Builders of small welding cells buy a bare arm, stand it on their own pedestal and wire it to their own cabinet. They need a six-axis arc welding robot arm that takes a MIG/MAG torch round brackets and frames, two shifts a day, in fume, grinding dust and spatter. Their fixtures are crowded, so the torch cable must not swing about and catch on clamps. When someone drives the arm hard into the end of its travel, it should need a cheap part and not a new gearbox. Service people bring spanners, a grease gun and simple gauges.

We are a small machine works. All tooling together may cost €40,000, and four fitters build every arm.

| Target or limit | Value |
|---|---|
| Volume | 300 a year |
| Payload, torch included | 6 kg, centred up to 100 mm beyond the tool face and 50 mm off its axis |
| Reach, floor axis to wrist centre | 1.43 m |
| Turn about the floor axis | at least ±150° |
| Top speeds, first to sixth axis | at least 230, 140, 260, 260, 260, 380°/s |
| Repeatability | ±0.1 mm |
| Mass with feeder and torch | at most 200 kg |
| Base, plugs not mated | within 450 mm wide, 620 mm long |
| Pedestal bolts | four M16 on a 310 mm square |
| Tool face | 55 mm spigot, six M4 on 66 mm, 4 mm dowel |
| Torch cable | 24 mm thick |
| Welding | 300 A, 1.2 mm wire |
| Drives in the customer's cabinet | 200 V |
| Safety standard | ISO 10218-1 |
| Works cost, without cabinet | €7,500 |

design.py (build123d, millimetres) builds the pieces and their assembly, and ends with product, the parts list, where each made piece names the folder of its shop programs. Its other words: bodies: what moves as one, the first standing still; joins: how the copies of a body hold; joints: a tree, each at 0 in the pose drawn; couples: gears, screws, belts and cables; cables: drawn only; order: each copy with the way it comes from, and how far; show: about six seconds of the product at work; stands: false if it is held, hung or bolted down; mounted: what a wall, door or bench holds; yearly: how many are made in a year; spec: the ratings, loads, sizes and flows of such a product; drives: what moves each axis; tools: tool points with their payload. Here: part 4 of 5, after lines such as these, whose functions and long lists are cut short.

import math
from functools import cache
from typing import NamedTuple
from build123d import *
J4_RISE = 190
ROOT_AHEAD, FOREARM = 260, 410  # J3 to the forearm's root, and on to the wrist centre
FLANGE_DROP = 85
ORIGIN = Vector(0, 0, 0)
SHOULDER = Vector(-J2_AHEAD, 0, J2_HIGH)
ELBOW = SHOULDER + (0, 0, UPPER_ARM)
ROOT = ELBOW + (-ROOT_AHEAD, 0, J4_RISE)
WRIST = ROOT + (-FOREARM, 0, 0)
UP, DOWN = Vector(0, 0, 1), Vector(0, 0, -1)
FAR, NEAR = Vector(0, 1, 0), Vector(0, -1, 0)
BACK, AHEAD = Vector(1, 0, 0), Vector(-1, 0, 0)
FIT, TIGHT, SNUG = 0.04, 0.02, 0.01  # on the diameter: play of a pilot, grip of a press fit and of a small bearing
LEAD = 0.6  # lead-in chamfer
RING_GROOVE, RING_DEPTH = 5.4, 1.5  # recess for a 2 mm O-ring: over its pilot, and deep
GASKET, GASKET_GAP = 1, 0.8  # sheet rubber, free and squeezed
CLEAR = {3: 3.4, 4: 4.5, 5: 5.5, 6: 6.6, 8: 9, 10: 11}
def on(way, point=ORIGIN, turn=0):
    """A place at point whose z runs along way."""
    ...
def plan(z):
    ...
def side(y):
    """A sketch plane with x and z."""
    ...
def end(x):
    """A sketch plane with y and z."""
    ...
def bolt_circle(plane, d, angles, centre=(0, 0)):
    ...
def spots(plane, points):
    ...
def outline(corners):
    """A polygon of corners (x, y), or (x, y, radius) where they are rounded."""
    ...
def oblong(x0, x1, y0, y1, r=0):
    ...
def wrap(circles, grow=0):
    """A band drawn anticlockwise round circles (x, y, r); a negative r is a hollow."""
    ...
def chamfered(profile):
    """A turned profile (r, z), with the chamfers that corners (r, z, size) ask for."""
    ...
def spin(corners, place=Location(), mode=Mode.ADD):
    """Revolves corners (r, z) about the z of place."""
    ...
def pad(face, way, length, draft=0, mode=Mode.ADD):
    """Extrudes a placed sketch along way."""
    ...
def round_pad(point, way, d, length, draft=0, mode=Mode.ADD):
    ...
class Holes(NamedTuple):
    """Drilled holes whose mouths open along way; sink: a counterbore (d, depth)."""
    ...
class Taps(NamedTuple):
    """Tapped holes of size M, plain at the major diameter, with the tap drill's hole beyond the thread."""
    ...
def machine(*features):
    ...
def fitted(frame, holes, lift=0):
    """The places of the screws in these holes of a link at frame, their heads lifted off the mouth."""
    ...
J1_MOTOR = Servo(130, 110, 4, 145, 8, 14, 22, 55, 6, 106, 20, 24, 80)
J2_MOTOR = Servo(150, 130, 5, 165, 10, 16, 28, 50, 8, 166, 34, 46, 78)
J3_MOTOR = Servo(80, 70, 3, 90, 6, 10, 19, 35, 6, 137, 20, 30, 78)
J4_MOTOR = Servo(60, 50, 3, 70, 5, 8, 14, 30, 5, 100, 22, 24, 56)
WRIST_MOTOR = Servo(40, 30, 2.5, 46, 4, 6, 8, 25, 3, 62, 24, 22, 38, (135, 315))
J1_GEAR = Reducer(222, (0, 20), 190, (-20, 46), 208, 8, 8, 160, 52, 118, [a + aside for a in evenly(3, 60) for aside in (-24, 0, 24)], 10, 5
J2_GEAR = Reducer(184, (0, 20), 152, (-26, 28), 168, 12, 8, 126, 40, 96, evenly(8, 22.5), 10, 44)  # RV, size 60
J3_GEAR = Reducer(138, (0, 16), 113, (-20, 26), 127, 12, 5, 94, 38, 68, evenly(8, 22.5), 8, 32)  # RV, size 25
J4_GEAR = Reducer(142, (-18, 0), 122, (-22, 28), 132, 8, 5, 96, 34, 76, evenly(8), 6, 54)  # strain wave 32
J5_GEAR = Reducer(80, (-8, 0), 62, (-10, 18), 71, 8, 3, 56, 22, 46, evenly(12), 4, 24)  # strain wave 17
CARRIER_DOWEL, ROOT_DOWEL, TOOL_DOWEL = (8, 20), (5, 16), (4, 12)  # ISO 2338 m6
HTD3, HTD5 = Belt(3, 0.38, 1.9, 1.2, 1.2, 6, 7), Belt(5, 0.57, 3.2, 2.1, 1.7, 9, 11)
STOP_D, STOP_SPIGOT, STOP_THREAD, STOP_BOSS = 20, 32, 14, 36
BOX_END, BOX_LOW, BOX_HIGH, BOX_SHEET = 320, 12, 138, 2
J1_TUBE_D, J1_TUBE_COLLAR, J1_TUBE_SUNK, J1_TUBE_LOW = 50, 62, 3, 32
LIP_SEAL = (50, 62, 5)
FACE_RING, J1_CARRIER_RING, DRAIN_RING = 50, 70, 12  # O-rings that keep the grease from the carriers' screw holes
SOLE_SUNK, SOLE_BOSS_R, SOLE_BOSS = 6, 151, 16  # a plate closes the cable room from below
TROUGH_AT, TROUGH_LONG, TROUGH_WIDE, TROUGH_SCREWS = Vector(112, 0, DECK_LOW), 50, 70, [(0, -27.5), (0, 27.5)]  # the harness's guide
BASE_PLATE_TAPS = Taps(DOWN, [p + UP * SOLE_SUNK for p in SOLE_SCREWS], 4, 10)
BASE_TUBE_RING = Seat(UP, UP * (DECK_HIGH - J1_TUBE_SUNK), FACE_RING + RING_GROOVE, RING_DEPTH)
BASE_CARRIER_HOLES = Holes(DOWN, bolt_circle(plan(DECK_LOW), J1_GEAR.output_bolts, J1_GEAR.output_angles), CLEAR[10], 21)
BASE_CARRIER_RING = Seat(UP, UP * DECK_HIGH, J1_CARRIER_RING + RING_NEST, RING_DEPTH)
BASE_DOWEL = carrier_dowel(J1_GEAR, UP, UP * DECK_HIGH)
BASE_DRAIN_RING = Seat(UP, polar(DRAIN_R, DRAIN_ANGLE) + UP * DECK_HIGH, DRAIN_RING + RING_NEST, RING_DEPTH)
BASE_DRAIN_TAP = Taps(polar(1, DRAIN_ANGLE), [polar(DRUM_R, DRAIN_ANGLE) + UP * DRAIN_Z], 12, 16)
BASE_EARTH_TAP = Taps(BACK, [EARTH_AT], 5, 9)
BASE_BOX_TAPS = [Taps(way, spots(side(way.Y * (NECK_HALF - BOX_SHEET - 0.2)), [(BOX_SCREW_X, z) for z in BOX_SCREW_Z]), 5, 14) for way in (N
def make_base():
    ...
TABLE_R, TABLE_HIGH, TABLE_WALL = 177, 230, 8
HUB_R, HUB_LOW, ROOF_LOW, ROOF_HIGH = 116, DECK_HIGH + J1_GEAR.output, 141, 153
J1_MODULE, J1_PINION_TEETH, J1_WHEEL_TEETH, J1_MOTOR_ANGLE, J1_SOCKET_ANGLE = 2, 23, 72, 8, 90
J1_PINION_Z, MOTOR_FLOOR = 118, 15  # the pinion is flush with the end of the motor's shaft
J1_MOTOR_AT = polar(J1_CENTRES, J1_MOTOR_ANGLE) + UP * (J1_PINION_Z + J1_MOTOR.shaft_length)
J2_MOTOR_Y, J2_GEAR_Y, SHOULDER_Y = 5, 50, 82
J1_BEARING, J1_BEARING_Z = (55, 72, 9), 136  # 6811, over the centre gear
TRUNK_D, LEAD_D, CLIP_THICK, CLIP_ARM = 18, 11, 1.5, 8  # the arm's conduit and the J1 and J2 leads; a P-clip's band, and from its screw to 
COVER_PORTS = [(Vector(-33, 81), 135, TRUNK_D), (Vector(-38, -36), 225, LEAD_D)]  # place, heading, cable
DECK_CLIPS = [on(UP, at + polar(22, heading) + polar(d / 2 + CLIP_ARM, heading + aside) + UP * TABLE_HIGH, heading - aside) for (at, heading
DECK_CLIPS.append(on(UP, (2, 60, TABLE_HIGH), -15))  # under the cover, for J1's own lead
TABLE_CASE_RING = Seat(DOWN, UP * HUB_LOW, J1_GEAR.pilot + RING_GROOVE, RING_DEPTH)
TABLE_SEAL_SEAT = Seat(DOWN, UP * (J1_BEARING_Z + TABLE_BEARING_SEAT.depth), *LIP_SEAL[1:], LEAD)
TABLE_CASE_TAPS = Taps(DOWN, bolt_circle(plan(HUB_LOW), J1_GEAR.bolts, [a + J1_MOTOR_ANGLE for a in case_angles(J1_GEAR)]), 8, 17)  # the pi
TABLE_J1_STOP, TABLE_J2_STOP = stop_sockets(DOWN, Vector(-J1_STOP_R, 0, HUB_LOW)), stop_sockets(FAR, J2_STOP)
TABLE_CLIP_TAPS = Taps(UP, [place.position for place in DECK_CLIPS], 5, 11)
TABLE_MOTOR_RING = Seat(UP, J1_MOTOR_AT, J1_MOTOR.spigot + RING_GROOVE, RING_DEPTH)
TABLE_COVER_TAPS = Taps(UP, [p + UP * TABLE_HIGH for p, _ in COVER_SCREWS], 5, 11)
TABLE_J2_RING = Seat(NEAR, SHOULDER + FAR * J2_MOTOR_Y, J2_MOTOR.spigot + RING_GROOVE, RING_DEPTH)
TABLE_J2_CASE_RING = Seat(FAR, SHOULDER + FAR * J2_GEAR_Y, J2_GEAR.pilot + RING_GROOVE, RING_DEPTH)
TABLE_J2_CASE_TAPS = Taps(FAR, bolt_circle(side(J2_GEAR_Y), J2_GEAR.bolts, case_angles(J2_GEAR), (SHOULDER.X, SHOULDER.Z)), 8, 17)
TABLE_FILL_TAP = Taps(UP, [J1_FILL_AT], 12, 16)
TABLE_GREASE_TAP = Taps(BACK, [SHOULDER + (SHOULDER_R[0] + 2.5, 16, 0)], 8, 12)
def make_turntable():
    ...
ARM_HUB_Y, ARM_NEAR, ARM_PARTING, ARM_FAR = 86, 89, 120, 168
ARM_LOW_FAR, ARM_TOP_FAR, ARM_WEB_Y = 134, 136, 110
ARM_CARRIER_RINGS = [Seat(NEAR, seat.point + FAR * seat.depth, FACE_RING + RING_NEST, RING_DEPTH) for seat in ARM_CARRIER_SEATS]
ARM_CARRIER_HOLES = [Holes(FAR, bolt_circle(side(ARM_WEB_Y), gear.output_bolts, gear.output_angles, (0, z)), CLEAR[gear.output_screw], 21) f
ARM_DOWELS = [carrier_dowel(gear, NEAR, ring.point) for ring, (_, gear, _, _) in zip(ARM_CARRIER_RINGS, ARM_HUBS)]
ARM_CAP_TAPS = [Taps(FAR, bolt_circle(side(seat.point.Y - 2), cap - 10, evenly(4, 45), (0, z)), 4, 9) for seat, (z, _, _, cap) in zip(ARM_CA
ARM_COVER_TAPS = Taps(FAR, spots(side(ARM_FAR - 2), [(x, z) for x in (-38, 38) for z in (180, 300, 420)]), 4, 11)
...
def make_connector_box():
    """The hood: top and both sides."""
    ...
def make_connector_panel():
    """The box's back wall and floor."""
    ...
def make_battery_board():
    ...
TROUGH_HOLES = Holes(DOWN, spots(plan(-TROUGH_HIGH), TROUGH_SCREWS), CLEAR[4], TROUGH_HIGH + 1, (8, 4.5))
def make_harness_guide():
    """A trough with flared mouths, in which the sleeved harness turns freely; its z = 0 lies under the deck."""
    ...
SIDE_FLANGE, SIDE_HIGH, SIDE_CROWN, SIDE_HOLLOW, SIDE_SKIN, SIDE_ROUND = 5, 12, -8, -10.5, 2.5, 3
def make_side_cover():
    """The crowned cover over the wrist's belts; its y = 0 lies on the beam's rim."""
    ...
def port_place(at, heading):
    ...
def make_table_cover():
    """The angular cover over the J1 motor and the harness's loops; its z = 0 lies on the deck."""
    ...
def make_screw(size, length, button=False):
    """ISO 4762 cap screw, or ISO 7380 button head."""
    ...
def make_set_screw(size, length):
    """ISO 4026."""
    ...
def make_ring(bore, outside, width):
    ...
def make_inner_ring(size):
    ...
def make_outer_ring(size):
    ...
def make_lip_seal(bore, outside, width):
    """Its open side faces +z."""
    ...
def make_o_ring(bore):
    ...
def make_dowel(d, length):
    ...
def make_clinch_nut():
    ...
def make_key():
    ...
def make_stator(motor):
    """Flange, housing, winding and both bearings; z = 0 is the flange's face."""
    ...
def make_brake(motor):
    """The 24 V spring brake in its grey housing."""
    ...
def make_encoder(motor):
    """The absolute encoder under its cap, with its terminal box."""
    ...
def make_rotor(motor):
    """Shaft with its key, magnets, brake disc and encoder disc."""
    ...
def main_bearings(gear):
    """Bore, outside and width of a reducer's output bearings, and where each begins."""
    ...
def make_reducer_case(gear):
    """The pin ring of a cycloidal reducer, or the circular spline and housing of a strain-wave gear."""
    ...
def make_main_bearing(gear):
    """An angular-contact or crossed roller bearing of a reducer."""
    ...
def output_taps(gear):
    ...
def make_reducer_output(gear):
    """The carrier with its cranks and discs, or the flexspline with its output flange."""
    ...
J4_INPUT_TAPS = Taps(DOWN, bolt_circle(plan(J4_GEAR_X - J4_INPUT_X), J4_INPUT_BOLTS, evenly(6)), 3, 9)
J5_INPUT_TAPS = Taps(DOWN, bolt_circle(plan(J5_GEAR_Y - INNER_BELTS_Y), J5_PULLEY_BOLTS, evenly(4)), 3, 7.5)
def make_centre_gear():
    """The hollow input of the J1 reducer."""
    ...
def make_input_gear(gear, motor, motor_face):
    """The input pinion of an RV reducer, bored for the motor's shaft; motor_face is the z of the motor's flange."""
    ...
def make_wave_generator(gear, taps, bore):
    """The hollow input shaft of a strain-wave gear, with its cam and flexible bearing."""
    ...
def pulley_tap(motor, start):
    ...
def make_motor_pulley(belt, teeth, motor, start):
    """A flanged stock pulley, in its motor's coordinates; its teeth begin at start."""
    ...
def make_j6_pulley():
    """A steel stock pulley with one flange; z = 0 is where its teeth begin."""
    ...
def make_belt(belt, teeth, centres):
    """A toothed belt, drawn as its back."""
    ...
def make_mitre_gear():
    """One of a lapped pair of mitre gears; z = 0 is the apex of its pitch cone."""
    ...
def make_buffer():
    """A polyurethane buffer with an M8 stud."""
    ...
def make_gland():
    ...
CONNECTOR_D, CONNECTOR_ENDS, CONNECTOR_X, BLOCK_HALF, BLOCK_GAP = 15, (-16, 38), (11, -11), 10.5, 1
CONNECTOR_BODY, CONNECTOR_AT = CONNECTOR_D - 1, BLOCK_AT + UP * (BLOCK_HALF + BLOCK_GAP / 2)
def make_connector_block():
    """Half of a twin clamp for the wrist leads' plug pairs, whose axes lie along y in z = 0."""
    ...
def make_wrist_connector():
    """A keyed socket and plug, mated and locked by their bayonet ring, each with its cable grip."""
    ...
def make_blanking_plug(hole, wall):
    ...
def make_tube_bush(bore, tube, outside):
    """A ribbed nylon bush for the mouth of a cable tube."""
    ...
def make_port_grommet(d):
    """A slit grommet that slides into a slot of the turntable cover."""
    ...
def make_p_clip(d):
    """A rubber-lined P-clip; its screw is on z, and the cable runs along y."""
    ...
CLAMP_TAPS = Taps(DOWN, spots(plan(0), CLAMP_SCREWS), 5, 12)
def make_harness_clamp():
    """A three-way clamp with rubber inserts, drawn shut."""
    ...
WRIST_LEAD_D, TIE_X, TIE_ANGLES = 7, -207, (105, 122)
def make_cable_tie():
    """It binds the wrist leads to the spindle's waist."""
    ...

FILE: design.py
EARTH_LUG_THICK, EARTH_LUG_LONG = 1, 18


def make_earth_lug():
    """A crimped ring terminal."""
    with BuildPart() as part:
        pad(wrap([(0, 0, 5), (4 - EARTH_LUG_LONG, 0, 1.5)]), UP, EARTH_LUG_THICK)
        round_pad(Vector(-9, 0, 3), AHEAD, 5, EARTH_LUG_LONG - 9)
        round_pad(ORIGIN, UP, 5.3, EARTH_LUG_THICK, mode=Mode.SUBTRACT)
    return part.part


SOCKET_TAPS = Taps(DOWN, spots(plan(0), SOCKET_SCREWS), 4, 7)


def make_socket():
    """A heavy-duty panel socket of size 10B."""
    w, h = SOCKET_WINDOW
    with BuildPart() as part:
        pad(oblong(-21.5, 21.5, -46.5, 46.5, 4), UP, 9)
        pad(oblong(-21.5, 21.5, -36, 36, 6), UP, 27)
        pad(plan(27) * oblong(-18.5, 18.5, -33, 33, 4), DOWN, 14, mode=Mode.SUBTRACT)
        pad(oblong(1 - w / 2, w / 2 - 1, 1 - h / 2, h / 2 - 1, 3), DOWN, 14)
        for p in [(x, y) for x in (-10, 0, 10) for y in (-24, -12, 0, 12, 24)]:
            round_pad(Vector(*p, 13), UP, 2.5, 9)
        machine(SOCKET_TAPS)
    return part.part


BATTERY_TAPS = Taps(DOWN, spots(plan(0), BATTERY_SCREWS), 3, 7)


def make_battery():
    """Two AA lithium cells of 3.6 V in a holder."""
    with BuildPart() as part:
        pad(oblong(-37, 37, -17, 17, 3), UP, 8)
        for y in (-8, 8):
            round_pad(Vector(-26, y, 11), BACK, 14.5, 52)
        machine(BATTERY_TAPS)
    return part.part


FEEDER_LINE = J4_RISE - FEEDER_AT.Z
FEEDER_MOTOR_Z, FEEDER_TOP = FEEDER_LINE + 5, FEEDER_LINE + 59
FEEDER_KNOBS, FEEDER_ROLLS = (-71, 81), [(x, FEEDER_LINE + z) for x in (-26, 36) for z in (-16, 16)]
FEEDER_TAPS = Taps(DOWN, spots(plan(0), FEEDER_SCREWS), 6, 12)
FEEDER_OUTLET, FEEDER_MOTOR_LONG, BRUSH_CAPS = -134, 75, [(42, -18), (-14, -42)]
FEEDER_MOTOR_PLACE = on(NEAR, (-3, -24, FEEDER_MOTOR_Z))
FEEDER_MOTOR_TAPS = Taps(DOWN, spots(plan(0), [(0, 26), (-24, -44), (24, -44)]), 5, 12)
BRUSH_TAPS = Taps(UP, spots(plan(FEEDER_MOTOR_LONG), BRUSH_CAPS), 10, 9)


def make_feeder_body():
    """Foot, roll plate, rolls, pressure arms, wire inlet and torch connector; origin under the wire line."""
    with BuildPart() as part:
        pad(FEEDER_FOOT, UP, 6)
        for x, y in FEEDER_SCREWS:
            round_pad(Vector(x, y, 0), UP, 18, 17, 3)
        pad(side(-24) * outline([(-50, 0), (74, 0), (96, 70, 10), (96, FEEDER_TOP - 14, 8), (72, FEEDER_TOP, 12), (-60, FEEDER_TOP, 12), (-86, FEEDER_TOP - 14, 8), (-86, 70, 10)]), FAR, 15)
        for x in FEEDER_KNOBS:
            pad(side(-9) * oblong(x - 12, x + 12, FEEDER_LINE - 14, FEEDER_TOP - 10, 4), FAR, 21)
            round_pad(Vector(x, 0, FEEDER_TOP - 10), UP, 12, 11)
            round_pad(Vector(x, 0, FEEDER_TOP + 1), UP, 8, 14)
            pad(side(-9) * oblong(min(x, 0.1 * x + 5), max(x, 0.1 * x + 5), FEEDER_TOP - 22, FEEDER_TOP - 4, 5), FAR, 18)
        for x, z in FEEDER_ROLLS:
            spin([(0, 0), (15.5, 0), (15.5, 8), (14.9, 9), (15.5, 10), (15.5, 17), (6, 17), (6, 21), (0, 21)], on(FAR, (x, -9, z)))
        spin([(0, 80), (13, 80), (13, 100), (10, 100), (10, 112), (16, 112), (16, -FEEDER_OUTLET, 2), (0, -FEEDER_OUTLET)], on(AHEAD, UP * FEEDER_LINE))
        round_pad(Vector(90, 0, FEEDER_LINE), BACK, 14, 24)
        machine(FEEDER_TAPS, Holes(NEAR, [(FEEDER_MOTOR_PLACE * Pos(p)).position for p in FEEDER_MOTOR_TAPS.points], CLEAR[5], 15))
    return part.part


def make_feeder_motor():
    """Gear case and pancake motor; z = 0 lies on the roll plate."""
    with BuildPart() as part:
        spin([(0, 0), (56, 0), (56, 6), (60, 6, 3), (60, 52), (65, 52), (65, 62, 2), (62, 62), (62, FEEDER_MOTOR_LONG, 6), (30, FEEDER_MOTOR_LONG), (26, 86, 4), (0, 86)])
        for p in bolt_circle(plan(50), 130, (50, 130, 10, 170)):
            round_pad(p, UP, 12, 16)
        machine(BRUSH_TAPS, FEEDER_MOTOR_TAPS)
    return part.part


def make_feeder_bush():
    """A shouldered insulating bush for an M6 screw."""
    shank, long = BUSH_D / 2 - 0.15, BRACKET_THICK + PAD_THICK - 1
    return turned([(3.15, -long), (shank, -long), (shank, 0), (7, 0), (7, BUSH_COLLAR), (3.15, BUSH_COLLAR)])


def make_feeder_knob():
    return turned([(0, 17), (4, 17), (4, 0), (11, 0), (11, 40, 4), (0, 40)])


def make_brush_cap():
    return turned([(0, -6), (5, -6), (5, 0), (8, 0), (8, 7, 2), (0, 7)])


VALVE_TAPS = Taps(DOWN, spots(plan(0), VALVE_SCREWS), 4, 9)


def make_gas_valve():
    with BuildPart() as part:
        pad(oblong(-21, 21, -13, 13, 3), UP, 22)
        pad(plan(22) * oblong(-15, 15, -14, 14, 5), UP, 30)
        round_pad(Vector(0, -24, 11), FAR, 12, 48)
        machine(VALVE_TAPS)
    return part.part


def make_holder_stem():
    """The torch holder's keyed shank, insulated inside; its flared mouth keeps the cable off the torch mount, on which z = 0 lies."""
    r = SHANK_D / 2 - FIT / 2
    with BuildPart() as part:
        spin(chamfered([(12.5, MOUNT_LONG, 2), (r, MOUNT_LONG, LEAD), (r, 0), (17, 0), (17, -22), (16, -22), (16, -40), (12.5, -40)]))
        pad(end(r - 1) * wrap([(0, z, SHANK_KEY / 2 - 0.01) for z in (6, 26)]), BACK, KEY_TOP[SHANK_KEY] + 1)
        pad(side(SHANK_FLAT) * oblong(-8, 8, 5, 24), FAR, 2, mode=Mode.SUBTRACT)
    return part.part


def make_holder_nut():
    with BuildPart() as part:
        with BuildSketch(plan(-22)):
            RegularPolygon(21.5, 6, major_radius=False)
        extrude(amount=-18)
        spin([(16, -22), (21, -22), (25, -25), (25, -37), (21, -40), (16, -40)], mode=Mode.INTERSECT)
    return part.part


def make_shock_sensor():
    return turned([(4, -40), (20, -40), (20, -76), (18, -76), (18, -80), (22, -80), (22, -92, 2), (4, -92)])


def make_holder_clamp():
    return turned([(4, -92), (21, -92), (21, -127), (4, -127)])


def make_holder_nose():
    """The sheathed brass nose, with a keyed and gas-tight bore for the neck, and the sensor's switch box."""
    tip, bore = -HOLDER_LONG - NOSE_LONG, SOCKET_PLUG[0] / 2
    floor = tip + SOCKET_PLUG[1] + 1
    with BuildPart() as part:
        spin([(4, -127), (21, -127), (21, -132), (13, -HOLDER_LONG), (NOSE_THREAD / 2, -HOLDER_LONG), (NOSE_THREAD / 2, tip), (bore, tip), (bore, floor), (4, floor)])
        pad(plan(floor) * oblong(bore - 1.7, bore + 1, 0.01 - SOCKET_KEY / 2, SOCKET_KEY / 2 - 0.01), DOWN, 10)
        pad(Rot(0, 0, 150) * (plan(-131) * oblong(14, 33, -11, 11, 2)), UP, 34)
        round_pad(DOWN * 127, UP, 42, 35, mode=Mode.SUBTRACT)
    return part.part


def make_neck_nut():
    """A union nut whose brass shell is insulated from its threaded core; z = 0 lies on the holder's nose."""
    top, low, r, bore = NOSE_LONG - 0.5, NOSE_LONG - NUT_LONG, NOSE_THREAD / 2, NECK_SLEEVE_D / 2 + 0.25
    profile = chamfered([(r, top), (13.5, top, LEAD), (13.5, low, 1), (bore, low), (bore, -SOCKET_COLLAR), (r - 0.5, -SOCKET_COLLAR), (r - 0.5, -1.5), (r, -1.5)])
    return turned(profile, *spanner_flats(24, low - 1, 9))


def make_neck_sleeve():
    return swan_neck(NECK_SLEEVE_D, NECK_D, SOCKET_DEEP)


SHELL_BORE = 19


def make_nozzle_insulator():
    """It carries the nozzle, sheathes the diffuser and laps over the neck's sleeve."""
    bore, outside, lap = INSULATOR_THREAD / 2, NOZZLE_THREAD / 2, DIFFUSER_STUB - DIFFUSER_SHOULDER
    skirt = [(DIFFUSER_D / 2 + 0.1, 0), (DIFFUSER_D / 2 + 0.1, lap), (NECK_SLEEVE_D / 2, lap), (NECK_SLEEVE_D / 2, -DIFFUSER_SHOULDER), (SHELL_BORE / 2, -DIFFUSER_SHOULDER), (SHELL_BORE / 2, 0)]
    return turned([(bore, 0), *skirt, (10, 0), (10, INSULATOR_COLLAR), (outside, INSULATOR_COLLAR), (outside, INSULATOR_LONG), (bore, INSULATOR_LONG)])


def make_insulator_shell():
    """The insulator's dead brass shell, which takes the spatter."""
    return make_ring(SHELL_BORE, 20, DIFFUSER_SHOULDER)


def make_contact_tip():
    return turned([(0.65, -6), (3, -6), (3, 0), (4, 0), (4, 20), (2.5, 28), (0.65, 28)])


# ------------------------------------------------------------------ Places


def meshed(line, first, teeth, other):
    """The turn of the wheel that meshes with a pinion whose first tooth is at first; line runs from the wheel to the pinion."""
    return line - 360 / other * ((0.5 - (line + 180 - first) * teeth / 360) % 1)


def motor_screws(place, motor):
    return [place * on(DOWN, p) for p in bolt_circle(plan(-motor.flange), motor.bolts, motor.corners)]


def within(place, holes, lift=0):
    return [place * p for p in fitted(ORIGIN, holes, lift)]


def ring_in(frame, seat):
    return on(seat.way, frame + seat.point - seat.way * (RING_DEPTH / 2))


J1_FRAME, J2_FRAME, J3_FRAME = on(DOWN, UP * HUB_LOW), on(FAR, SHOULDER + FAR * J2_GEAR_Y), on(FAR, ELBOW + FAR * J3_GEAR_Y)
J4_FRAME, J5_FRAME = on(AHEAD, ELBOW + J4_LINE + BACK * J4_GEAR_X), on(NEAR, WRIST + FAR * J5_GEAR_Y)
J1_WHEEL_TURN = Rot(0, 0, meshed(J1_MOTOR_ANGLE, J1_SOCKET_ANGLE, J1_PINION_TEETH, J1_WHEEL_TEETH))
J1_WHEEL_PLACE = J1_WHEEL_TURN * Pos(0, 0, J1_WHEEL_Z)
J1_PINION_PLACE = on(UP, (J1_MOTOR_AT.X, J1_MOTOR_AT.Y, J1_PINION_Z), J1_SOCKET_ANGLE)
J4_PLATE_PLACE = Pos(ELBOW) * at_j4_motor(EAR_FRONT - J4_MOTOR_PLATE.thickness).location
WRIST_MOTOR_Y = MOTOR_WALL - WRIST_MOTOR_PLATE.thickness
M1, M2, M3 = on(DOWN, J1_MOTOR_AT, -J1_SOCKET_ANGLE), on(FAR, SHOULDER + FAR * J2_MOTOR_Y), on(FAR, ELBOW + FAR * J3_MOTOR_Y)
M4 = J4_PLATE_PLACE * Rot(0, 0, 90)
M5, M6 = (on(FAR, ROOT + (x, WRIST_MOTOR_Y, z), 180) for x, z in (J5_MOTOR_XZ, J6_MOTOR_XZ))
J4_TEETH_FROM, WRIST_TEETH_FROM = J4_INPUT_X + 1 - EAR_FRONT + J4_MOTOR_PLATE.thickness, INNER_BELTS_Y - WRIST_MOTOR_Y
J4_PULLEY_PLACE, SPINDLE_PLACE = on(BACK, ELBOW + J4_LINE + BACK * J4_INPUT_X), on(AHEAD, ELBOW + J4_LINE + BACK * SPINDLE_X)
J5_PULLEY_PLACE, IDLER_PLACE = on(FAR, WRIST + FAR * INNER_BELTS_Y), on(FAR, ROOT + (IDLER_XZ[0], BELT_FLOOR, IDLER_XZ[1]))
GUIDE_PLACE, J4_TUBE_PLACE = (on(AHEAD, ELBOW + J4_LINE + BACK * x) for x in (GUIDE_FROM, J4_TUBE_FROM))
APEX = WRIST + FAR * J6_CENTRES
CROSS_PLACE = on(FAR, APEX, 180 / MITRE_TEETH)
TOOL = WRIST + DOWN * FLANGE_DROP
HOLDER = TOOL + DOWN * MOUNT_LONG
NOSE = HOLDER + DOWN * (HOLDER_LONG + NOSE_LONG)
NECK_AT = NOSE + DOWN * (SOCKET_LONG - SOCKET_DEEP)
DIFFUSER_PLACE = Pos(NECK_AT + NECK_TIP - NECK_WAY * DIFFUSER_STUB) * Rot(0, 180 - NECK_BEND, 0)
FEEDER = ELBOW + FEEDER_AT
SOCKET_PLACES = [on(BACK, (BOX_END, y, z)) for y, z in (MAIN_SOCKET, ARM_SOCKET)]
BOARD_PLACE, BATTERY_PLACE = on(AHEAD, (BOX_END - 8, *BOARD_AT)), on(AHEAD, (BOX_END - BOX_SHEET, *BATTERY_AT))
STOP_PLACES = fitted(ORIGIN, TABLE_J1_STOP[0], STOP_SPIGOT) + fitted(ORIGIN, TABLE_J2_STOP[0], STOP_SPIGOT) + fitted(ELBOW, ELBOW_STOPS[0], STOP_SPIGOT)[::-1]
CLIPPED = (1, 2)  # these screws of the arm cover also hold the trunk
ARM_CLIPS = [fitted(SHOULDER, ARM_COVER_TAPS, ARM_COVER_PLATE.thickness)[k] for k in CLIPPED]
J4_PLATE_WASHER, J4_PLATE_SEATS = (6.4, 12, 1.6), [on(BACK, ELBOW + p) for p in spots(at_j4_motor(EAR_FLOOR), J4_PLATE_SCREWS)]  # ISO 7089 M6
WRIST_PLATE_WASHER, WRIST_PLATE_SEATS = (5.3, 15, 1.2), [on(FAR, ROOT + (x + u, BELT_FLOOR, z + v)) for x, z in (J5_MOTOR_XZ, J6_MOTOR_XZ) for u, v in PLATE_SCREWS]  # DIN 9021 M5
WASHER = (3.2, 9, 0.8)  # ISO 7093 M3
WASHER_PLACES, BELT_FLANGE_PLACE = [CROSS_PLACE * on(DOWN, UP * MITRE_FRONT), Pos(APEX + DOWN * MITRE_FRONT)], CROSS_PLACE * Pos(0, 0, CROSS_END)
BOTTOM_Z = SOLE_SUNK - GASKET_GAP - BOTTOM_PLATE.thickness

# Screws by their job: size, length, button head, places. Cap screws are of class 12.9, and all go in with threadlocker.
# The carrier screws are drawn to 38 kN (M10) and 24 kN (M8), those in the belts' slots to 6 kN.
SCREWS = {
    "J1 carrier screw": (10, 30, False, fitted(ORIGIN, BASE_CARRIER_HOLES)),
    "J1 case screw": (8, 35, False, fitted(ORIGIN, TABLE_CASE_TAPS, J1_GEAR.flange[1])),
    "Guide screw": (4, 25, False, fitted(TROUGH_AT, TROUGH_HOLES, -TROUGH_HOLES.sink[1])),
    "Bottom screw": (4, 10, True, fitted(ORIGIN, BASE_PLATE_TAPS, SOLE_SUNK - BOTTOM_Z)),
    "J1 wheel screw": (5, 16, False, within(J1_WHEEL_PLACE, J1_WHEEL_HOLES, -J1_WHEEL_HOLES.sink[1])),
    "J1 motor screw": (8, 25, False, motor_screws(M1, J1_MOTOR)),
    "Box screw": (5, 12, True, [p for taps in BASE_BOX_TAPS for p in fitted(ORIGIN, taps, BOX_SHEET + 0.2)]),
    "Earth screw": (5, 8, False, fitted(ORIGIN, BASE_EARTH_TAP, EARTH_LUG_THICK)),
    "Box lid screw": (4, 8, True, [Pos(*p, BOX_HIGH + BOX_LID.thickness) for p in BOX_LID_SCREWS]),
    "Clamp screw": (5, 12, True, fitted(CLAMP_AT, CLAMP_TAPS, BOX_SHEET)),
    "Clip screw": (5, 10, True, fitted(ORIGIN, TABLE_CLIP_TAPS, CLIP_THICK)),
    "Socket screw": (4, 8, False, [p for place in SOCKET_PLACES for p in within(place, SOCKET_TAPS, BOX_SHEET)]),
    "Board screw": (3, 6, True, [BOARD_PLACE * Pos(*p, BOARD_THICK) for p in BOARD_SCREWS]),
    "Battery screw": (3, 8, True, within(BATTERY_PLACE, BATTERY_TAPS, BOX_SHEET)),
    "Table cover screw": (5, 12, False, fitted(ORIGIN, TABLE_COVER_TAPS, 4)),
    "J2 case screw": (8, 35, False, fitted(ORIGIN, TABLE_J2_CASE_TAPS, J2_GEAR.flange[1])),
    "J2 motor screw": (10, 30, False, motor_screws(M2, J2_MOTOR)),
    "J2 carrier screw": (10, 40, False, fitted(SHOULDER, ARM_CARRIER_HOLES[0], J2_PRESSURE_RING.thickness)),
    "Draw screw": (5, 40, False, [J2_FRAME * Pos(0, 0, J2_GEAR.output - 6)]),
    "J3 draw screw": (5, 45, False, [J3_FRAME * Pos(0, 0, J3_GEAR.output - 6)]),
    "Arm cap screw": (4, 8, True, [p for taps in ARM_CAP_TAPS for p in fitted(SHOULDER, taps, 2)]),
    "Arm cover screw": (4, 10, True, [p * Pos(0, 0, CLIP_THICK * (k in CLIPPED)) for k, p in enumerate(fitted(SHOULDER, ARM_COVER_TAPS, ARM_COVER_PLATE.thickness))]),
    "J3 carrier screw": (8, 35, False, fitted(SHOULDER, ARM_CARRIER_HOLES[1], J3_PRESSURE_RING.thickness)),
    "J3 case screw": (5, 25, False, fitted(ELBOW, ELBOW_J3_CASE_TAPS, J3_GEAR.flange[1])),
    "J3 motor screw": (6, 20, False, motor_screws(M3, J3_MOTOR)),
    "J4 case screw": (5, 30, False, fitted(ELBOW, ELBOW_J4_TAPS, -J4_GEAR.flange[0])),
    "J4 motor screw": (5, 14, False, motor_screws(M4, J4_MOTOR)),
    "J4 plate screw": (6, 16, False, [p * Pos(0, 0, J4_PLATE_WASHER[2]) for p in J4_PLATE_SEATS]),
    "J4 pulley screw": (3, 20, False, within(J4_PULLEY_PLACE, J4_PULLEY_HOLES)),
    "Spindle screw": (6, 20, False, [SPINDLE_PLACE * Pos(p + UP * SPINDLE_WAIST[0]) for p in SPINDLE_HOLES.points]),
    "Belt cover screw": (4, 12, True, fitted(ELBOW, ELBOW_COVER_TAPS, GASKET_GAP + BELT_COVER.thickness)),
    "Hood lid screw": (4, 10, True, fitted(ELBOW, ELBOW_HATCH_TAPS, GASKET_GAP + HOOD_LID.thickness)),
    "Block screw": (4, 30, True, fitted(ELBOW, ELBOW_BLOCK_TAP, 2 * BLOCK_HALF + BLOCK_GAP)),
    "Bracket screw": (8, 20, False, fitted(ELBOW, ELBOW_BRACKET_TAPS, BRACKET_THICK)),
    "Feeder screw": (6, 20, False, fitted(FEEDER, FEEDER_TAPS, PAD_THICK + BRACKET_THICK + BUSH_COLLAR)),
    "Feeder motor screw": (5, 25, False, within(Pos(FEEDER) * FEEDER_MOTOR_PLACE, FEEDER_MOTOR_TAPS, 15)),
    "Valve screw": (4, 12, False, fitted(ELBOW + VALVE_AT, VALVE_TAPS, BRACKET_THICK)),
    "Forearm screw": (6, 40, False, within(SPINDLE_PLACE, SPINDLE_TAPS, SHIELD_THICK + ROOT_GRIP)),
    "Wrist motor screw": (4, 10, False, motor_screws(M5, WRIST_MOTOR) + motor_screws(M6, WRIST_MOTOR)),
    "Wrist plate screw": (5, 12, False, [p * Pos(0, 0, WRIST_PLATE_WASHER[2]) for p in WRIST_PLATE_SEATS]),
    "Idler seat screw": (4, 12, False, fitted(ROOT, FORE_SEAT_TAPS, SEAT_THICK)),
    "Axle screw": (4, 8, False, [IDLER_PLACE * Pos(0, 0, AXLE_STACK + 0.8)]),
    "J5 case screw": (3, 16, False, fitted(ROOT, FORE_J5_TAPS, -J5_GEAR.flange[0])),
    "J5 pulley screw": (3, 12, True, within(J5_PULLEY_PLACE, J5_PULLEY_HOLES)),
    "Shaft end screw": (3, 6, True, [*[p * Pos(0, 0, WASHER[2]) for p in WASHER_PLACES], BELT_FLANGE_PLACE * Pos(0, 0, BELT_FLANGE.thickness)]),
    "Lid screw": (3, 12, True, fitted(ROOT, FORE_LID_TAPS, GASKET_GAP + LID.thickness)),
    "Side cover screw": (4, 14, False, fitted(ROOT, FORE_COVER_TAPS, SIDE_FLANGE)),
    "Wrist screw": (4, 35, False, [on(NEAR, WRIST + seat.point + FAR * seat.depth) for seat in WRIST_BOLT_SEATS]),
    "Wrist cap screw": (3, 10, True, fitted(WRIST, WRIST_CAP_TAPS, GASKET_GAP + WRIST_CAP.thickness)),
    "Sleeve screw": (3, 8, True, fitted(WRIST, WRIST_COLLAR_TAPS, COLLAR_THICK)),
    "Retainer screw": (3, 10, False, fitted(WRIST + UP * RING_LOW, RETAINER_HOLES, -RETAINER_HOLES.sink[1])),
    "Flange screw": (4, 25, False, fitted(TOOL, FLANGE_HOLES, -FLANGE_HOLES.sink[1])),
    "Torch screw": (4, 16, False, fitted(TOOL, MOUNT_HOLES)),
}


def screws(name):
    size, length, button, places = SCREWS[name]
    return [place * make_screw(size, length, button) for place in places]


def several(part, places):
    return [place * part for place in places]


def bearing_places(frame, gear):
    return [frame * Pos(0, 0, z) for z in main_bearings(gear)[1]]


def belt_place(y, belt=HTD3):
    return Pos(ROOT) * side(y + (belt.face + belt.width) / 2).location


def bottomed(place, hole):
    return within(place, hole, -hole.depth)[0]


def mouths(place, z0, z1):
    return [place * Pos(0, 0, z0), place * on(DOWN, UP * z1)]


B688_PLACES = [*[IDLER_PLACE * Pos(0, 0, AXLE_SHOULDER + z) for z in IDLER_BEARINGS], J5_PULLEY_PLACE]
SPACER_PLACES = [on(FAR, WRIST + FAR * SPACER_Y), *[B688_PLACES[0] * Pos(0, 0, B688[2] + z) for z in (0, SPACER_LONG)]]
MITRE_PLACES = [CROSS_PLACE, on(DOWN, APEX)]
SHIM_PLACES = [CROSS_PLACE * Pos(0, 0, CROSS_SHOULDERS[1]), *[p * Pos(0, 0, MITRE_BACK - MITRE_SHIM[2]) for p in reversed(MITRE_PLACES)]]
B698_PLACES = [on(FAR, APEX + FAR * MITRE_BACK), on(DOWN, APEX + DOWN * MITRE_BACK), on(DOWN, APEX + DOWN * (MITRE_BACK + B698[2]))]

if __name__ == "__main__":
    assembly = Compound(children=[
        Location() * make_base(),  # Base-1
        Location() * make_connector_box(),  # Connector box-1
        Location() * make_connector_panel(),  # Connector panel-1
        Pos(0, 0, BOX_HIGH) * make_box_lid(),  # Box lid-1
        *several(make_clinch_nut(), [on(DOWN, (*p, BOX_HIGH - BOX_SHEET)) for p in BOX_LID_SCREWS]),  # Clinch nut
        Pos(CLAMP_AT) * make_harness_clamp(),  # Harness clamp-1
        *several(make_socket(), SOCKET_PLACES),  # Socket
        BOARD_PLACE * make_battery_board(),  # Battery board-1
        *several(make_ring(3, 4.2, 8), [BOARD_PLACE * Pos(*p, -8) for p in BOARD_SCREWS]),  # Standoff
        BATTERY_PLACE * make_battery(),  # Encoder battery-1
        fitted(ORIGIN, BASE_EARTH_TAP)[0] * make_earth_lug(),  # Earth lug-1
        Pos(0, 0, BOTTOM_Z) * make_bottom_plate(),  # Bottom plate-1
        Pos(0, 0, SOLE_SUNK - GASKET) * make_bottom_gasket(),  # Bottom gasket-1

        Pos(TROUGH_AT) * make_harness_guide(),  # Harness guide-1
        Pos(0, 0, J1_TUBE_Z) * make_j1_tube(),  # J1 cable tube-1
        *several(make_tube_bush(40, J1_TUBE_BORE, J1_TUBE_D - 1), mouths(Pos(0, 0, J1_TUBE_Z), *J1_TUBE_ENDS)),  # J1 tube bush
        *several(make_dowel(*CARRIER_DOWEL), [bottomed(Location(), BASE_DOWEL), *[bottomed(Pos(SHOULDER), hole) for hole in ARM_DOWELS]]),  # Carrier dowel
        *several(make_o_ring(FACE_RING), [ring_in(ORIGIN, BASE_TUBE_RING), *[ring_in(SHOULDER, seat) for seat in ARM_CARRIER_RINGS]]),  # Face O ring
        ring_in(ORIGIN, BASE_CARRIER_RING) * make_o_ring(J1_CARRIER_RING),  # J1 carrier O ring-1
        ring_in(ORIGIN, BASE_DRAIN_RING) * make_o_ring(DRAIN_RING),  # Drain O ring-1
        *several(make_set_screw(12, 12), fitted(ORIGIN, BASE_DRAIN_TAP, -0.5) + fitted(ORIGIN, TABLE_FILL_TAP)),  # J1 grease plug
        Rot(0, 0, J1_MOTOR_ANGLE) * J1_FRAME * make_reducer_case(J1_GEAR),  # J1 reducer case-1
        J1_FRAME * make_reducer_output(J1_GEAR),  # J1 reducer carrier-1
        J1_WHEEL_TURN * J1_FRAME * make_centre_gear(),  # J1 reducer input-1
        *several(make_main_bearing(J1_GEAR), bearing_places(J1_FRAME, J1_GEAR)),  # J1 main bearing
        J1_WHEEL_PLACE * make_j1_wheel(),  # J1 centre gear-1
        Pos(0, 0, J1_BEARING_Z) * make_inner_ring(J1_BEARING),  # Centre bearing inner-1
        Pos(0, 0, J1_BEARING_Z) * make_outer_ring(J1_BEARING),  # Centre bearing outer-1
        J1_PINION_PLACE * make_j1_pinion(),  # J1 pinion-1
        within(J1_PINION_PLACE, J1_PINION_TAP)[0] * make_set_screw(5, 6),  # J1 set screw-1
        M1 * make_stator(J1_MOTOR),  # J1 stator-1
        M1 * make_brake(J1_MOTOR),  # J1 brake-1
        M1 * make_encoder(J1_MOTOR),  # J1 encoder-1
        M1 * make_rotor(J1_MOTOR),  # J1 rotor-1
        Location() * make_turntable(),  # Turntable-1
        on(DOWN, TABLE_SEAL_SEAT.point + UP * TABLE_SEAL_SEAT.depth) * make_lip_seal(*LIP_SEAL),  # Lip seal-1
        ring_in(ORIGIN, TABLE_CASE_RING) * make_o_ring(J1_GEAR.pilot),  # J1 case O ring-1
        ring_in(ORIGIN, TABLE_MOTOR_RING) * make_o_ring(J1_MOTOR.spigot),  # J1 motor O ring-1
        *several(make_stop_pin(), STOP_PLACES[:2]),  # Stop pin
        *several(make_j3_stop_pin(), STOP_PLACES[2:]),  # J3 stop pin
        *several(make_ring(*STOP_SLEEVE), [p * Pos(0, 0, STOP_SLEEVE_AT) for p in STOP_PLACES]),  # Stop sleeve
        Pos(0, 0, TABLE_HIGH) * make_table_cover(),  # Turntable cover-1
        Pos(0, 0, TABLE_HIGH) * port_place(*COVER_PORTS[0][:2]) * make_port_grommet(TRUNK_D),  # Trunk grommet-1
        Pos(0, 0, TABLE_HIGH) * port_place(*COVER_PORTS[1][:2]) * make_port_grommet(LEAD_D),  # Cover grommet-1
        *several(make_p_clip(TRUNK_D), [DECK_CLIPS[0], *ARM_CLIPS]),  # Trunk clip
        *several(make_p_clip(LEAD_D), DECK_CLIPS[1:]),  # Lead clip
        *several(make_set_screw(8, 8), fitted(ORIGIN, TABLE_GREASE_TAP) + fitted(SHOULDER, ARM_GREASE_TAPS) + fitted(ELBOW, ELBOW_GREASE_TAP) + fitted(WRIST, WRIST_GREASE_TAP)),  # Grease plug
        J2_FRAME * make_reducer_case(J2_GEAR),  # J2 reducer case-1
        J2_FRAME * make_reducer_output(J2_GEAR),  # J2 reducer carrier-1
        J2_FRAME * make_input_gear(J2_GEAR, J2_MOTOR, J2_MOTOR_Y - J2_GEAR_Y),  # J2 reducer input-1
        *several(make_main_bearing(J2_GEAR), bearing_places(J2_FRAME, J2_GEAR)),  # J2 main bearing
        ring_in(ORIGIN, TABLE_J2_CASE_RING) * make_o_ring(J2_GEAR.pilot),  # J2 case O ring-1
        ring_in(ORIGIN, TABLE_J2_RING) * make_o_ring(J2_MOTOR.spigot),  # J2 motor O ring-1
        M2 * make_stator(J2_MOTOR),  # J2 stator-1
        M2 * make_brake(J2_MOTOR),  # J2 brake-1
        M2 * make_encoder(J2_MOTOR),  # J2 encoder-1
        M2 * make_rotor(J2_MOTOR),  # J2 rotor-1
        Pos(SHOULDER) * make_upper_arm(),  # Upper arm-1
        Pos(SHOULDER) * side(ARM_LOW_FAR).location * make_lower_cap(),  # Lower arm cap-1
        Pos(ELBOW) * side(ARM_TOP_FAR).location * make_upper_cap(),  # Upper arm cap-1
        Pos(SHOULDER) * side(ARM_FAR).location * make_arm_cover(),  # Arm cover-1
        on(FAR, SHOULDER + FAR * ARM_WEB_Y) * make_j2_pressure_ring(),  # J2 pressure ring-1
        on(FAR, ELBOW + FAR * ARM_WEB_Y) * make_j3_pressure_ring(),  # J3 pressure ring-1
        *several(make_buffer(), fitted(SHOULDER, ARM_BUFFER_TAPS)),  # Buffer
        J3_FRAME * make_reducer_case(J3_GEAR),  # J3 reducer case-1
        J3_FRAME * make_reducer_output(J3_GEAR),  # J3 reducer carrier-1
        J3_FRAME * make_input_gear(J3_GEAR, J3_MOTOR, J3_MOTOR_Y - J3_GEAR_Y),  # J3 reducer input-1
        *several(make_main_bearing(J3_GEAR), bearing_places(J3_FRAME, J3_GEAR)),  # J3 main bearing
        ring_in(ELBOW, ELBOW_J3_CASE_RING) * make_o_ring(J3_GEAR.pilot),  # J3 case O ring-1
        ring_in(ELBOW, ELBOW_J3_RING) * make_o_ring(J3_MOTOR.spigot),  # J3 motor O ring-1
        M3 * make_stator(J3_MOTOR),  # J3 stator-1
        M3 * make_brake(J3_MOTOR),  # J3 brake-1
        M3 * make_encoder(J3_MOTOR),  # J3 encoder-1
        M3 * make_rotor(J3_MOTOR),  # J3 rotor-1
        Pos(ELBOW) * make_elbow(),  # Elbow housing-1
        Pos(ELBOW + UP * HATCH_TOP) * make_hood_gasket(),  # Hood gasket-1
        Pos(ELBOW + UP * (HATCH_TOP + GASKET_GAP)) * make_hood_lid(),  # Hood lid-1
        *several(make_connector_block(), [on(way, ELBOW + CONNECTOR_AT) for way in (UP, DOWN)]),  # Connector block
        *several(make_wrist_connector(), [on(FAR, ELBOW + CONNECTOR_AT + BACK * x) for x in CONNECTOR_X]),  # Wrist connector
        fitted(ELBOW, ELBOW_GLAND_TAP)[0] * make_gland(),  # Trunk gland-1
        fitted(ELBOW, ELBOW_OUTLET_TAP)[0] * make_gland(),  # Lead gland-1
        J4_FRAME * make_reducer_case(J4_GEAR),  # J4 circular spline-1
        J4_FRAME * make_reducer_output(J4_GEAR),  # J4 flexspline-1
        J4_FRAME * make_wave_generator(J4_GEAR, J4_INPUT_TAPS, J4_BORE),  # J4 wave generator-1
        *several(make_main_bearing(J4_GEAR), bearing_places(J4_FRAME, J4_GEAR)),  # J4 main bearing
        M4 * make_stator(J4_MOTOR),  # J4 stator-1
        M4 * make_brake(J4_MOTOR),  # J4 brake-1
        M4 * make_encoder(J4_MOTOR),  # J4 encoder-1
        M4 * make_rotor(J4_MOTOR),  # J4 rotor-1
        J4_PLATE_PLACE * make_j4_motor_plate(),  # J4 motor plate-1
        M4 * make_motor_pulley(HTD5, J4_TEETH[0], J4_MOTOR, J4_TEETH_FROM),  # J4 motor pulley-1
        within(M4, pulley_tap(J4_MOTOR, J4_TEETH_FROM))[0] * make_set_screw(4, 4),  # J4 set screw-1
        J4_PULLEY_PLACE * make_j4_pulley(),  # J4 pulley-1
        Pos(ELBOW) * end(J4_INPUT_X + 2).location * make_belt(HTD5, J4_TEETH, (J4_MOTOR_YZ, (0, J4_RISE))),  # J4 belt-1
        *several(make_ring(*J4_PLATE_WASHER), J4_PLATE_SEATS),  # J4 plate washer
        Pos(ELBOW) * end(J4_REAR).location * make_belt_gasket(),  # Belt cover gasket-1
        Pos(ELBOW) * end(J4_REAR + GASKET_GAP).location * make_belt_cover(),  # J4 belt cover-1
        on(BACK, ELBOW + J4_LINE + BACK * (J4_REAR + GASKET_GAP)) * make_lip_seal(*J4_TUBE_SEAL),  # J4 tube seal-1
        SPINDLE_PLACE * make_spindle(),  # J4 spindle-1
        SPINDLE_PLACE * Pos(0, 0, SPINDLE_SHOULDER) * make_inner_ring(J4_BEARING),  # Spindle bearing inner-1
        SPINDLE_PLACE * Pos(0, 0, SPINDLE_SHOULDER) * make_outer_ring(J4_BEARING),  # Spindle bearing outer-1
        GUIDE_PLACE * make_guide_tube(),  # Torch cable tube-1
        GUIDE_PLACE * on(DOWN, UP * GUIDE_LONG) * make_tube_bush(32, GUIDE_D - 2 * GUIDE_WALL, GUIDE_D),  # Tube bush-1
        J4_TUBE_PLACE * make_j4_tube(),  # J4 cable tube-1
        *several(make_tube_bush(26, J4_TUBE_D - 2 * J4_TUBE_WALL, J4_TUBE_D), mouths(J4_TUBE_PLACE, 0, J4_TUBE_LONG)),  # J4 tube bush
        on(BACK, ELBOW + J4_LINE + BACK * TIE_X) * make_cable_tie(),  # Cable tie-1
        bottomed(SPINDLE_PLACE, SPINDLE_DOWEL) * make_dowel(*ROOT_DOWEL),  # Forearm dowel-1
        on(BACK, ROOT) * make_dust_shield(),  # Dust shield-1
        Pos(ELBOW + UP * BRACKET_Z) * make_feeder_bracket(),  # Feeder bracket-1
        Pos(FEEDER + DOWN * PAD_THICK) * make_feeder_pad(),  # Feeder pad-1
        *several(make_feeder_bush(), fitted(FEEDER, FEEDER_TAPS, PAD_THICK + BRACKET_THICK)),  # Feeder bush
        Pos(FEEDER) * make_feeder_body(),  # Feeder body-1
        Pos(FEEDER) * FEEDER_MOTOR_PLACE * make_feeder_motor(),  # Feeder motor-1
        *several(make_brush_cap(), [Pos(FEEDER) * FEEDER_MOTOR_PLACE * Pos(*p, FEEDER_MOTOR_LONG) for p in BRUSH_CAPS]),  # Feeder brush cap
        *several(make_feeder_knob(), [Pos(FEEDER + (x, 0, FEEDER_TOP + 1)) for x in FEEDER_KNOBS]),  # Feeder knob
        Pos(ELBOW + VALVE_AT) * make_gas_valve(),  # Gas valve-1
        Pos(ROOT) * make_forearm(),  # Forearm-1
        Pos(ROOT + UP * CASE_HIGH) * make_lid_gasket(),  # Lid gasket-1
        Pos(ROOT + UP * (CASE_HIGH + GASKET_GAP)) * make_lid(),  # Forearm lid-1
        *several(make_dowel(*SIDE_DOWEL), fitted(ROOT, FORE_COVER_DOWELS, -FORE_COVER_DOWELS.depth)),  # Side cover dowel
        Pos(ROOT + FAR * BEAM_FAR) * make_side_cover(),  # Forearm side cover-1
        fitted(ROOT, FORE_PLUG_HOLE)[0] * make_blanking_plug(FORE_PLUG_HOLE.d, CASE_ROOM[2] - CASE_NEAR),  # Blanking plug-1
        *several(make_stator(WRIST_MOTOR), (M5, M6)),  # Wrist stator
        *several(make_brake(WRIST_MOTOR), (M5, M6)),  # Wrist brake
        *several(make_encoder(WRIST_MOTOR), (M5, M6)),  # Wrist encoder
        *several(make_rotor(WRIST_MOTOR), (M5, M6)),  # Wrist rotor
        *several(make_wrist_motor_plate(), [on(NEAR, ROOT + (x, MOTOR_WALL, z)) for x, z in (J5_MOTOR_XZ, J6_MOTOR_XZ)]),  # Wrist motor plate
        *several(make_ring(*WRIST_PLATE_WASHER), WRIST_PLATE_SEATS),  # Wrist plate washer
        *several(make_motor_pulley(HTD3, J5_TEETH[0], WRIST_MOTOR, WRIST_TEETH_FROM), (M5, M6)),  # Wrist motor pulley
        *several(make_set_screw(3, 3), [within(m, pulley_tap(WRIST_MOTOR, WRIST_TEETH_FROM))[0] for m in (M5, M6)]),  # Wrist set screw
        J5_FRAME * make_reducer_case(J5_GEAR),  # J5 circular spline-1
        J5_FRAME * make_reducer_output(J5_GEAR),  # J5 flexspline-1
        J5_FRAME * make_wave_generator(J5_GEAR, J5_INPUT_TAPS, J5_BORE),  # J5 wave generator-1
        *several(make_main_bearing(J5_GEAR), bearing_places(J5_FRAME, J5_GEAR)),  # J5 main bearing
        J5_PULLEY_PLACE * make_j5_pulley(),  # J5 pulley-1
        belt_place(INNER_BELTS_Y) * make_belt(HTD3, J5_TEETH, (J5_MOTOR_XZ, (-FOREARM, 0))),  # J5 belt-1
        IDLER_PLACE * make_idler_seat(),  # Idler seat-1
        IDLER_PLACE * make_axle(),  # Idler axle-1
        IDLER_PLACE * Pos(0, 0, AXLE_SHOULDER) * make_idler_pulley(),  # Idler pulley-1
        IDLER_PLACE * Pos(0, 0, AXLE_SHOULDER + IDLER_LONG) * make_idler_flange(),  # Idler flange-1
        IDLER_PLACE * Pos(0, 0, AXLE_STACK) * make_ring(4.3, 9, 0.8),  # Axle washer-1
        belt_place(INNER_BELTS_Y) * make_belt(HTD3, J6_FIRST_TEETH, (J6_MOTOR_XZ, IDLER_XZ)),  # J6 first belt-1
        belt_place(OUTER_BELT_Y, HTD5) * make_belt(HTD5, J6_SECOND_TEETH, (IDLER_XZ, (-FOREARM, 0))),  # J6 second belt-1
        *several(make_inner_ring(B688), B688_PLACES),  # Bearing 688 inner
        *several(make_outer_ring(B688), B688_PLACES),  # Bearing 688 outer
        *several(make_inner_ring(B698), B698_PLACES),  # Bearing 698 inner
        *several(make_outer_ring(B698), B698_PLACES),  # Bearing 698 outer
        CROSS_PLACE * make_cross_shaft(),  # J6 cross shaft-1
        on(FAR, WRIST + WRIST_RING.point) * make_cross_bush(),  # Cross shaft bush-1
        on(NEAR, WRIST + WRIST_RING.point + FAR * CROSS_BUSH_LONG) * make_lip_seal(*CROSS_SEAL),  # Cross shaft seal-1
        ring_in(WRIST, WRIST_RING) * make_o_ring(CROSS_RING),  # Wrist O ring-1
        *several(make_spacer(), SPACER_PLACES),  # Pulley spacer
        CROSS_PLACE * Pos(0, 0, OUTER_BELT_Y - J6_CENTRES) * make_j6_pulley(),  # J6 pulley-1
        BELT_FLANGE_PLACE * make_belt_flange(),  # Belt flange-1
        *several(make_mitre_gear(), MITRE_PLACES),  # Mitre gear
        *several(make_ring(*MITRE_SHIM), SHIM_PLACES),  # Mitre shim
        *several(make_key(), [*[CROSS_PLACE * Pos(0, 0, z) for z in CROSS_KEYS], Pos(APEX + DOWN * CROSS_KEYS[0])]),  # Key
        *several(make_ring(*WASHER), WASHER_PLACES),  # Shaft end washer
        Pos(WRIST) * make_wrist(),  # Wrist housing-1
        Pos(WRIST + UP * CHEEK_TOP) * make_cap_gasket(),  # Wrist cap gasket-1
        Pos(WRIST + UP * (CHEEK_TOP + GASKET_GAP)) * make_wrist_cap(),  # Wrist cap-1
        Pos(APEX + (ECCENTRIC, 0, -MITRE_BACK)) * make_eccentric_bush(),  # Eccentric bush-1
        fitted(WRIST, WRIST_LOCK_TAP, J6_CENTRES + BUSH_R + 6 - CHEEK_FAR)[0] * make_set_screw(4, 6),  # Bush set screw-1
        Pos(APEX) * make_pinion_shaft(),  # J6 pinion shaft-1
        Pos(WRIST) * make_ring_gear(),  # J6 ring gear-1
        Pos(WRIST + UP * RING_LOW) * make_inner_ring(J6_BEARING),  # J6 bearing inner-1
        Pos(WRIST + UP * RING_LOW) * make_outer_ring(J6_BEARING),  # J6 bearing outer-1
        Pos(WRIST + UP * RING_LOW) * make_retainer(),  # Bearing retainer-1
        on(DOWN, WRIST + UP * (RING_TOP - LIP_SEAL_SEAT.depth + LIP_SEAL[2])) * make_lip_seal(*LIP_SEAL),  # Lip seal-2
        Pos(WRIST + UP * RING_TOP) * make_sleeve(),  # Wrist sleeve-1
        Pos(TOOL) * make_flange(),  # Tool flange-1
        Pos(TOOL) * make_torch_mount(),  # Torch mount-1
        bottomed(Pos(TOOL), FLANGE_DOWEL) * make_dowel(*TOOL_DOWEL),  # Tool dowel-1
        *several(make_set_screw(6, 8), fitted(TOOL, MOUNT_TAPS, SHANK_FLAT + 8 - MOUNT_BARREL_R)),  # Holder set screw
        Pos(HOLDER) * make_holder_stem(),  # Holder stem-1
        Pos(HOLDER) * make_holder_nut(),  # Holder nut-1
        Pos(HOLDER) * make_shock_sensor(),  # Shock sensor-1
        Pos(HOLDER) * make_holder_clamp(),  # Holder body-1
        Pos(HOLDER) * make_holder_nose(),  # Holder nose-1
        Pos(NOSE) * make_neck_socket(),  # Neck socket-1
        Pos(NOSE) * make_neck_nut(),  # Neck nut-1
        Pos(NECK_AT) * make_neck_sleeve(),  # Neck sleeve-1
        Pos(NECK_AT) * make_torch_neck(),  # Torch neck-1
        DIFFUSER_PLACE * make_diffuser(),  # Gas diffuser-1
        DIFFUSER_PLACE * Pos(0, 0, DIFFUSER_LONG) * make_contact_tip(),  # Contact tip-1
        DIFFUSER_PLACE * Pos(0, 0, DIFFUSER_SHOULDER) * make_nozzle_insulator(),  # Nozzle insulator-1
        DIFFUSER_PLACE * make_insulator_shell(),  # Insulator shell-1

        DIFFUSER_PLACE * Pos(0, 0, DIFFUSER_SHOULDER + INSULATOR_COLLAR) * make_nozzle(),  # Gas nozzle-1
        *screws("J1 carrier screw"),  # J1 carrier screw
        *screws("J1 case screw"),  # J1 case screw
        *screws("Guide screw"),  # Guide screw
        *screws("Bottom screw"),  # Bottom screw
        *screws("J1 wheel screw"),  # J1 wheel screw
        *screws("J1 motor screw"),  # J1 motor screw
        *screws("Box screw"),  # Box screw
        *screws("Earth screw"),  # Earth screw
        *screws("Box lid screw"),  # Box lid screw
        *screws("Clamp screw"),  # Clamp screw
        *screws("Clip screw"),  # Clip screw
        *screws("Socket screw"),  # Socket screw
        *screws("Board screw"),  # Board screw
        *screws("Battery screw"),  # Battery screw
        *screws("Table cover screw"),  # Table cover screw
        *screws("J2 case screw"),  # J2 case screw
        *screws("J2 motor screw"),  # J2 motor screw
        *screws("J2 carrier screw"),  # J2 carrier screw
        *screws("Draw screw"),  # Draw screw
        *screws("J3 draw screw"),  # J3 draw screw
        *screws("Arm cap screw"),  # Arm cap screw
        *screws("Arm cover screw"),  # Arm cover screw
        *screws("J3 carrier screw"),  # J3 carrier screw
        *screws("J3 case screw"),  # J3 case screw
        *screws("J3 motor screw"),  # J3 motor screw
        *screws("J4 case screw"),  # J4 case screw
        *screws("J4 motor screw"),  # J4 motor screw
        *screws("J4 plate screw"),  # J4 plate screw
        *screws("J4 pulley screw"),  # J4 pulley screw
        *screws("Spindle screw"),  # Spindle screw
        *screws("Belt cover screw"),  # Belt cover screw
        *screws("Hood lid screw"),  # Hood lid screw
        *screws("Block screw"),  # Block screw
        *screws("Bracket screw"),  # Bracket screw
        *screws("Feeder screw"),  # Feeder screw
        *screws("Feeder motor screw"),  # Feeder motor screw
        *screws("Valve screw"),  # Valve screw
        *screws("Forearm screw"),  # Forearm screw
        *screws("Wrist motor screw"),  # Wrist motor screw
        *screws("Wrist plate screw"),  # Wrist plate screw
        *screws("Idler seat screw"),  # Idler seat screw
        *screws("Axle screw"),  # Axle screw
        *screws("J5 case screw"),  # J5 case screw
        *screws("J5 pulley screw"),  # J5 pulley screw
        *screws("Shaft end screw"),  # Shaft end screw
        *screws("Lid screw"),  # Lid screw
        *screws("Side cover screw"),  # Side cover screw
        *screws("Wrist screw"),  # Wrist screw
        *screws("Wrist cap screw"),  # Wrist cap screw
        *screws("Sleeve screw"),  # Sleeve screw
        *screws("Retainer screw"),  # Retainer screw
        *screws("Flange screw"),  # Flange screw
        *screws("Torch screw"),  # Torch screw
    ])


# ------------------------------------------------------------------ The product

ORANGE, BLACK, GREY = "#e2702f paint", "#1a1a1c paint", "#8e9094 paint"
IRON, CAST_ALLOY, BAR_ALLOY, SHEET_ALLOY = "ductile iron", "aluminium A356", "aluminium 6061-T6", "aluminium 5052-H32"
SHEET_STEEL, PLATE_STEEL, SHAFT_STEEL, GEAR_STEEL, BRASS = "steel DC01", "mild steel S235", "steel C45", "alloy steel 42CrMo4", "brass C360"
J1_RATIO, J2_RATIO, J3_RATIO, STRAIN_WAVE = 32.54, 121, 107.66, 50


def made(material, finish, **more):
    return {"material": material, "finish": finish, **more}


def bought(name, finish, material, grams=None, *taps):
    entry = {"bought": name, "finish": finish, "material": material}
    threads = [t for tap in taps for t in (tap.threads() if isinstance(tap, Taps) else [tap])]
    return entry | ({"grams": grams} if grams else {}) | ({"threads": threads} if threads else {})


def thread(male, d, pitch, z0, z1, x=0):
    return {"male": male, "d": d, "pitch": pitch, "from": (x, 0, z0), "to": (x, 0, z1)}


def servo(axis, name, grams, *taps):
    name = f"AC servo motor {name} 200 V 3000 rpm with 24 V brake and 17-bit absolute encoder"
    parts = (("stator", BLACK, 0.62, ()), ("brake", GREY, 0.16, ()), ("encoder", "black plastic", 0.04, ()), ("rotor", "steel", 0.18, taps))
    return {f"{axis} {part}": bought(name, finish, "steel", round(grams * share), *own) for part, finish, share, own in parts}


def reducer(axis, name, gear, grams, *input_taps):
    names = ("circular spline", "flexspline", "wave generator") if gear.flange[0] < 0 else ("reducer case", "reducer carrier", "reducer input")
    parts = zip((*names, "main bearing"), grams, ((), (output_taps(gear),), input_taps, ()))
    return {f"{axis} {part}": bought(name, "steel", "steel", mass, *taps) for part, mass, taps in parts}


def bearing(piece, name, **more):
    return {f"{piece} {ring}": {"bought": name, **more} for ring in ("inner", "outer")}


HOLDER_NAME = "air-cooled robot torch holder 350 A with shock sensor"
INSULATOR_NAME = "heat-proof nozzle insulator M12 x 1 in M16 x 1, with skirt and brass shell"
MADE = {
    "Base": made(IRON, BLACK),
    "Bottom plate": made(SHEET_STEEL, BLACK),
    "Harness guide": made("acetal (POM)", "black plastic"),
    "Connector box": made(SHEET_STEEL, BLACK),
    "Connector panel": made(SHEET_STEEL, BLACK),
    "Box lid": made(SHEET_STEEL, BLACK),
    "Battery board": made("FR4", "green plastic"),
    "J1 cable tube": made(SHAFT_STEEL, "steel"),
    "J1 centre gear": made(GEAR_STEEL, "steel"),
    "J1 pinion": made(GEAR_STEEL, "steel"),
    "Turntable": made(IRON, ORANGE, threads=TABLE_J1_STOP[0].threads() + TABLE_J2_STOP[0].threads()),
    **{name: made("structural steel S355", "blackened steel", threads=[thread(True, 12, 1.75, -STOP_SPIGOT - STOP_RELIEF, -STOP_SPIGOT - STOP_THREAD)]) for name in ("Stop pin", "J3 stop pin")},
    "Turntable cover": made("ABS V0", "#1a1a1c plastic"),
    "Upper arm": made(CAST_ALLOY, ORANGE),  # the foundry delivers the aluminium castings heat-treated to T6
    "J2 pressure ring": made(SHAFT_STEEL, "blackened steel"),
    "J3 pressure ring": made(SHAFT_STEEL, "blackened steel"),
    "Lower arm cap": made(SHEET_ALLOY, ORANGE),
    "Upper arm cap": made(SHEET_ALLOY, ORANGE),
    "Arm cover": made(SHEET_ALLOY, ORANGE),
    "Elbow housing": made(CAST_ALLOY, ORANGE, threads=ELBOW_STOPS[0].threads()),
    "Hood lid": made(SHEET_ALLOY, ORANGE),
    "J4 motor plate": made(PLATE_STEEL, "blackened steel"),
    "J4 pulley": made(BAR_ALLOY, "aluminium"),
    "J4 belt cover": made(SHEET_ALLOY, ORANGE),
    "J4 spindle": made(SHAFT_STEEL, "steel"),
    "J4 cable tube": made("stainless steel 304", "stainless steel"),
    "Dust shield": made(SHEET_STEEL, "blackened steel"),
    "Torch cable tube": made(BAR_ALLOY, "#77736f paint"),
    "Feeder bracket": made("structural steel S355", BLACK),
    "Feeder pad": made("phenolic laminate", "black plastic"),
    "Forearm": made(CAST_ALLOY, ORANGE),
    "Forearm lid": made(SHEET_ALLOY, ORANGE),
    "Forearm side cover": made(BAR_ALLOY, ORANGE),
    "Wrist motor plate": made(PLATE_STEEL, "blackened steel"),
    "J5 pulley": made(BAR_ALLOY, "aluminium"),
    "Idler seat": made(PLATE_STEEL, "blackened steel"),
    "Idler axle": made(SHAFT_STEEL, "steel"),
    "Idler pulley": made(BAR_ALLOY, "aluminium"),
    "Idler flange": made(BAR_ALLOY, "aluminium"),
    "J6 cross shaft": made(SHAFT_STEEL, "steel"),
    "Belt flange": made(SHEET_STEEL, "blackened steel"),
    "Pulley spacer": made(SHAFT_STEEL, "steel"),
    "Cross shaft bush": made(SHAFT_STEEL, "steel"),
    "Eccentric bush": made(SHAFT_STEEL, "steel"),
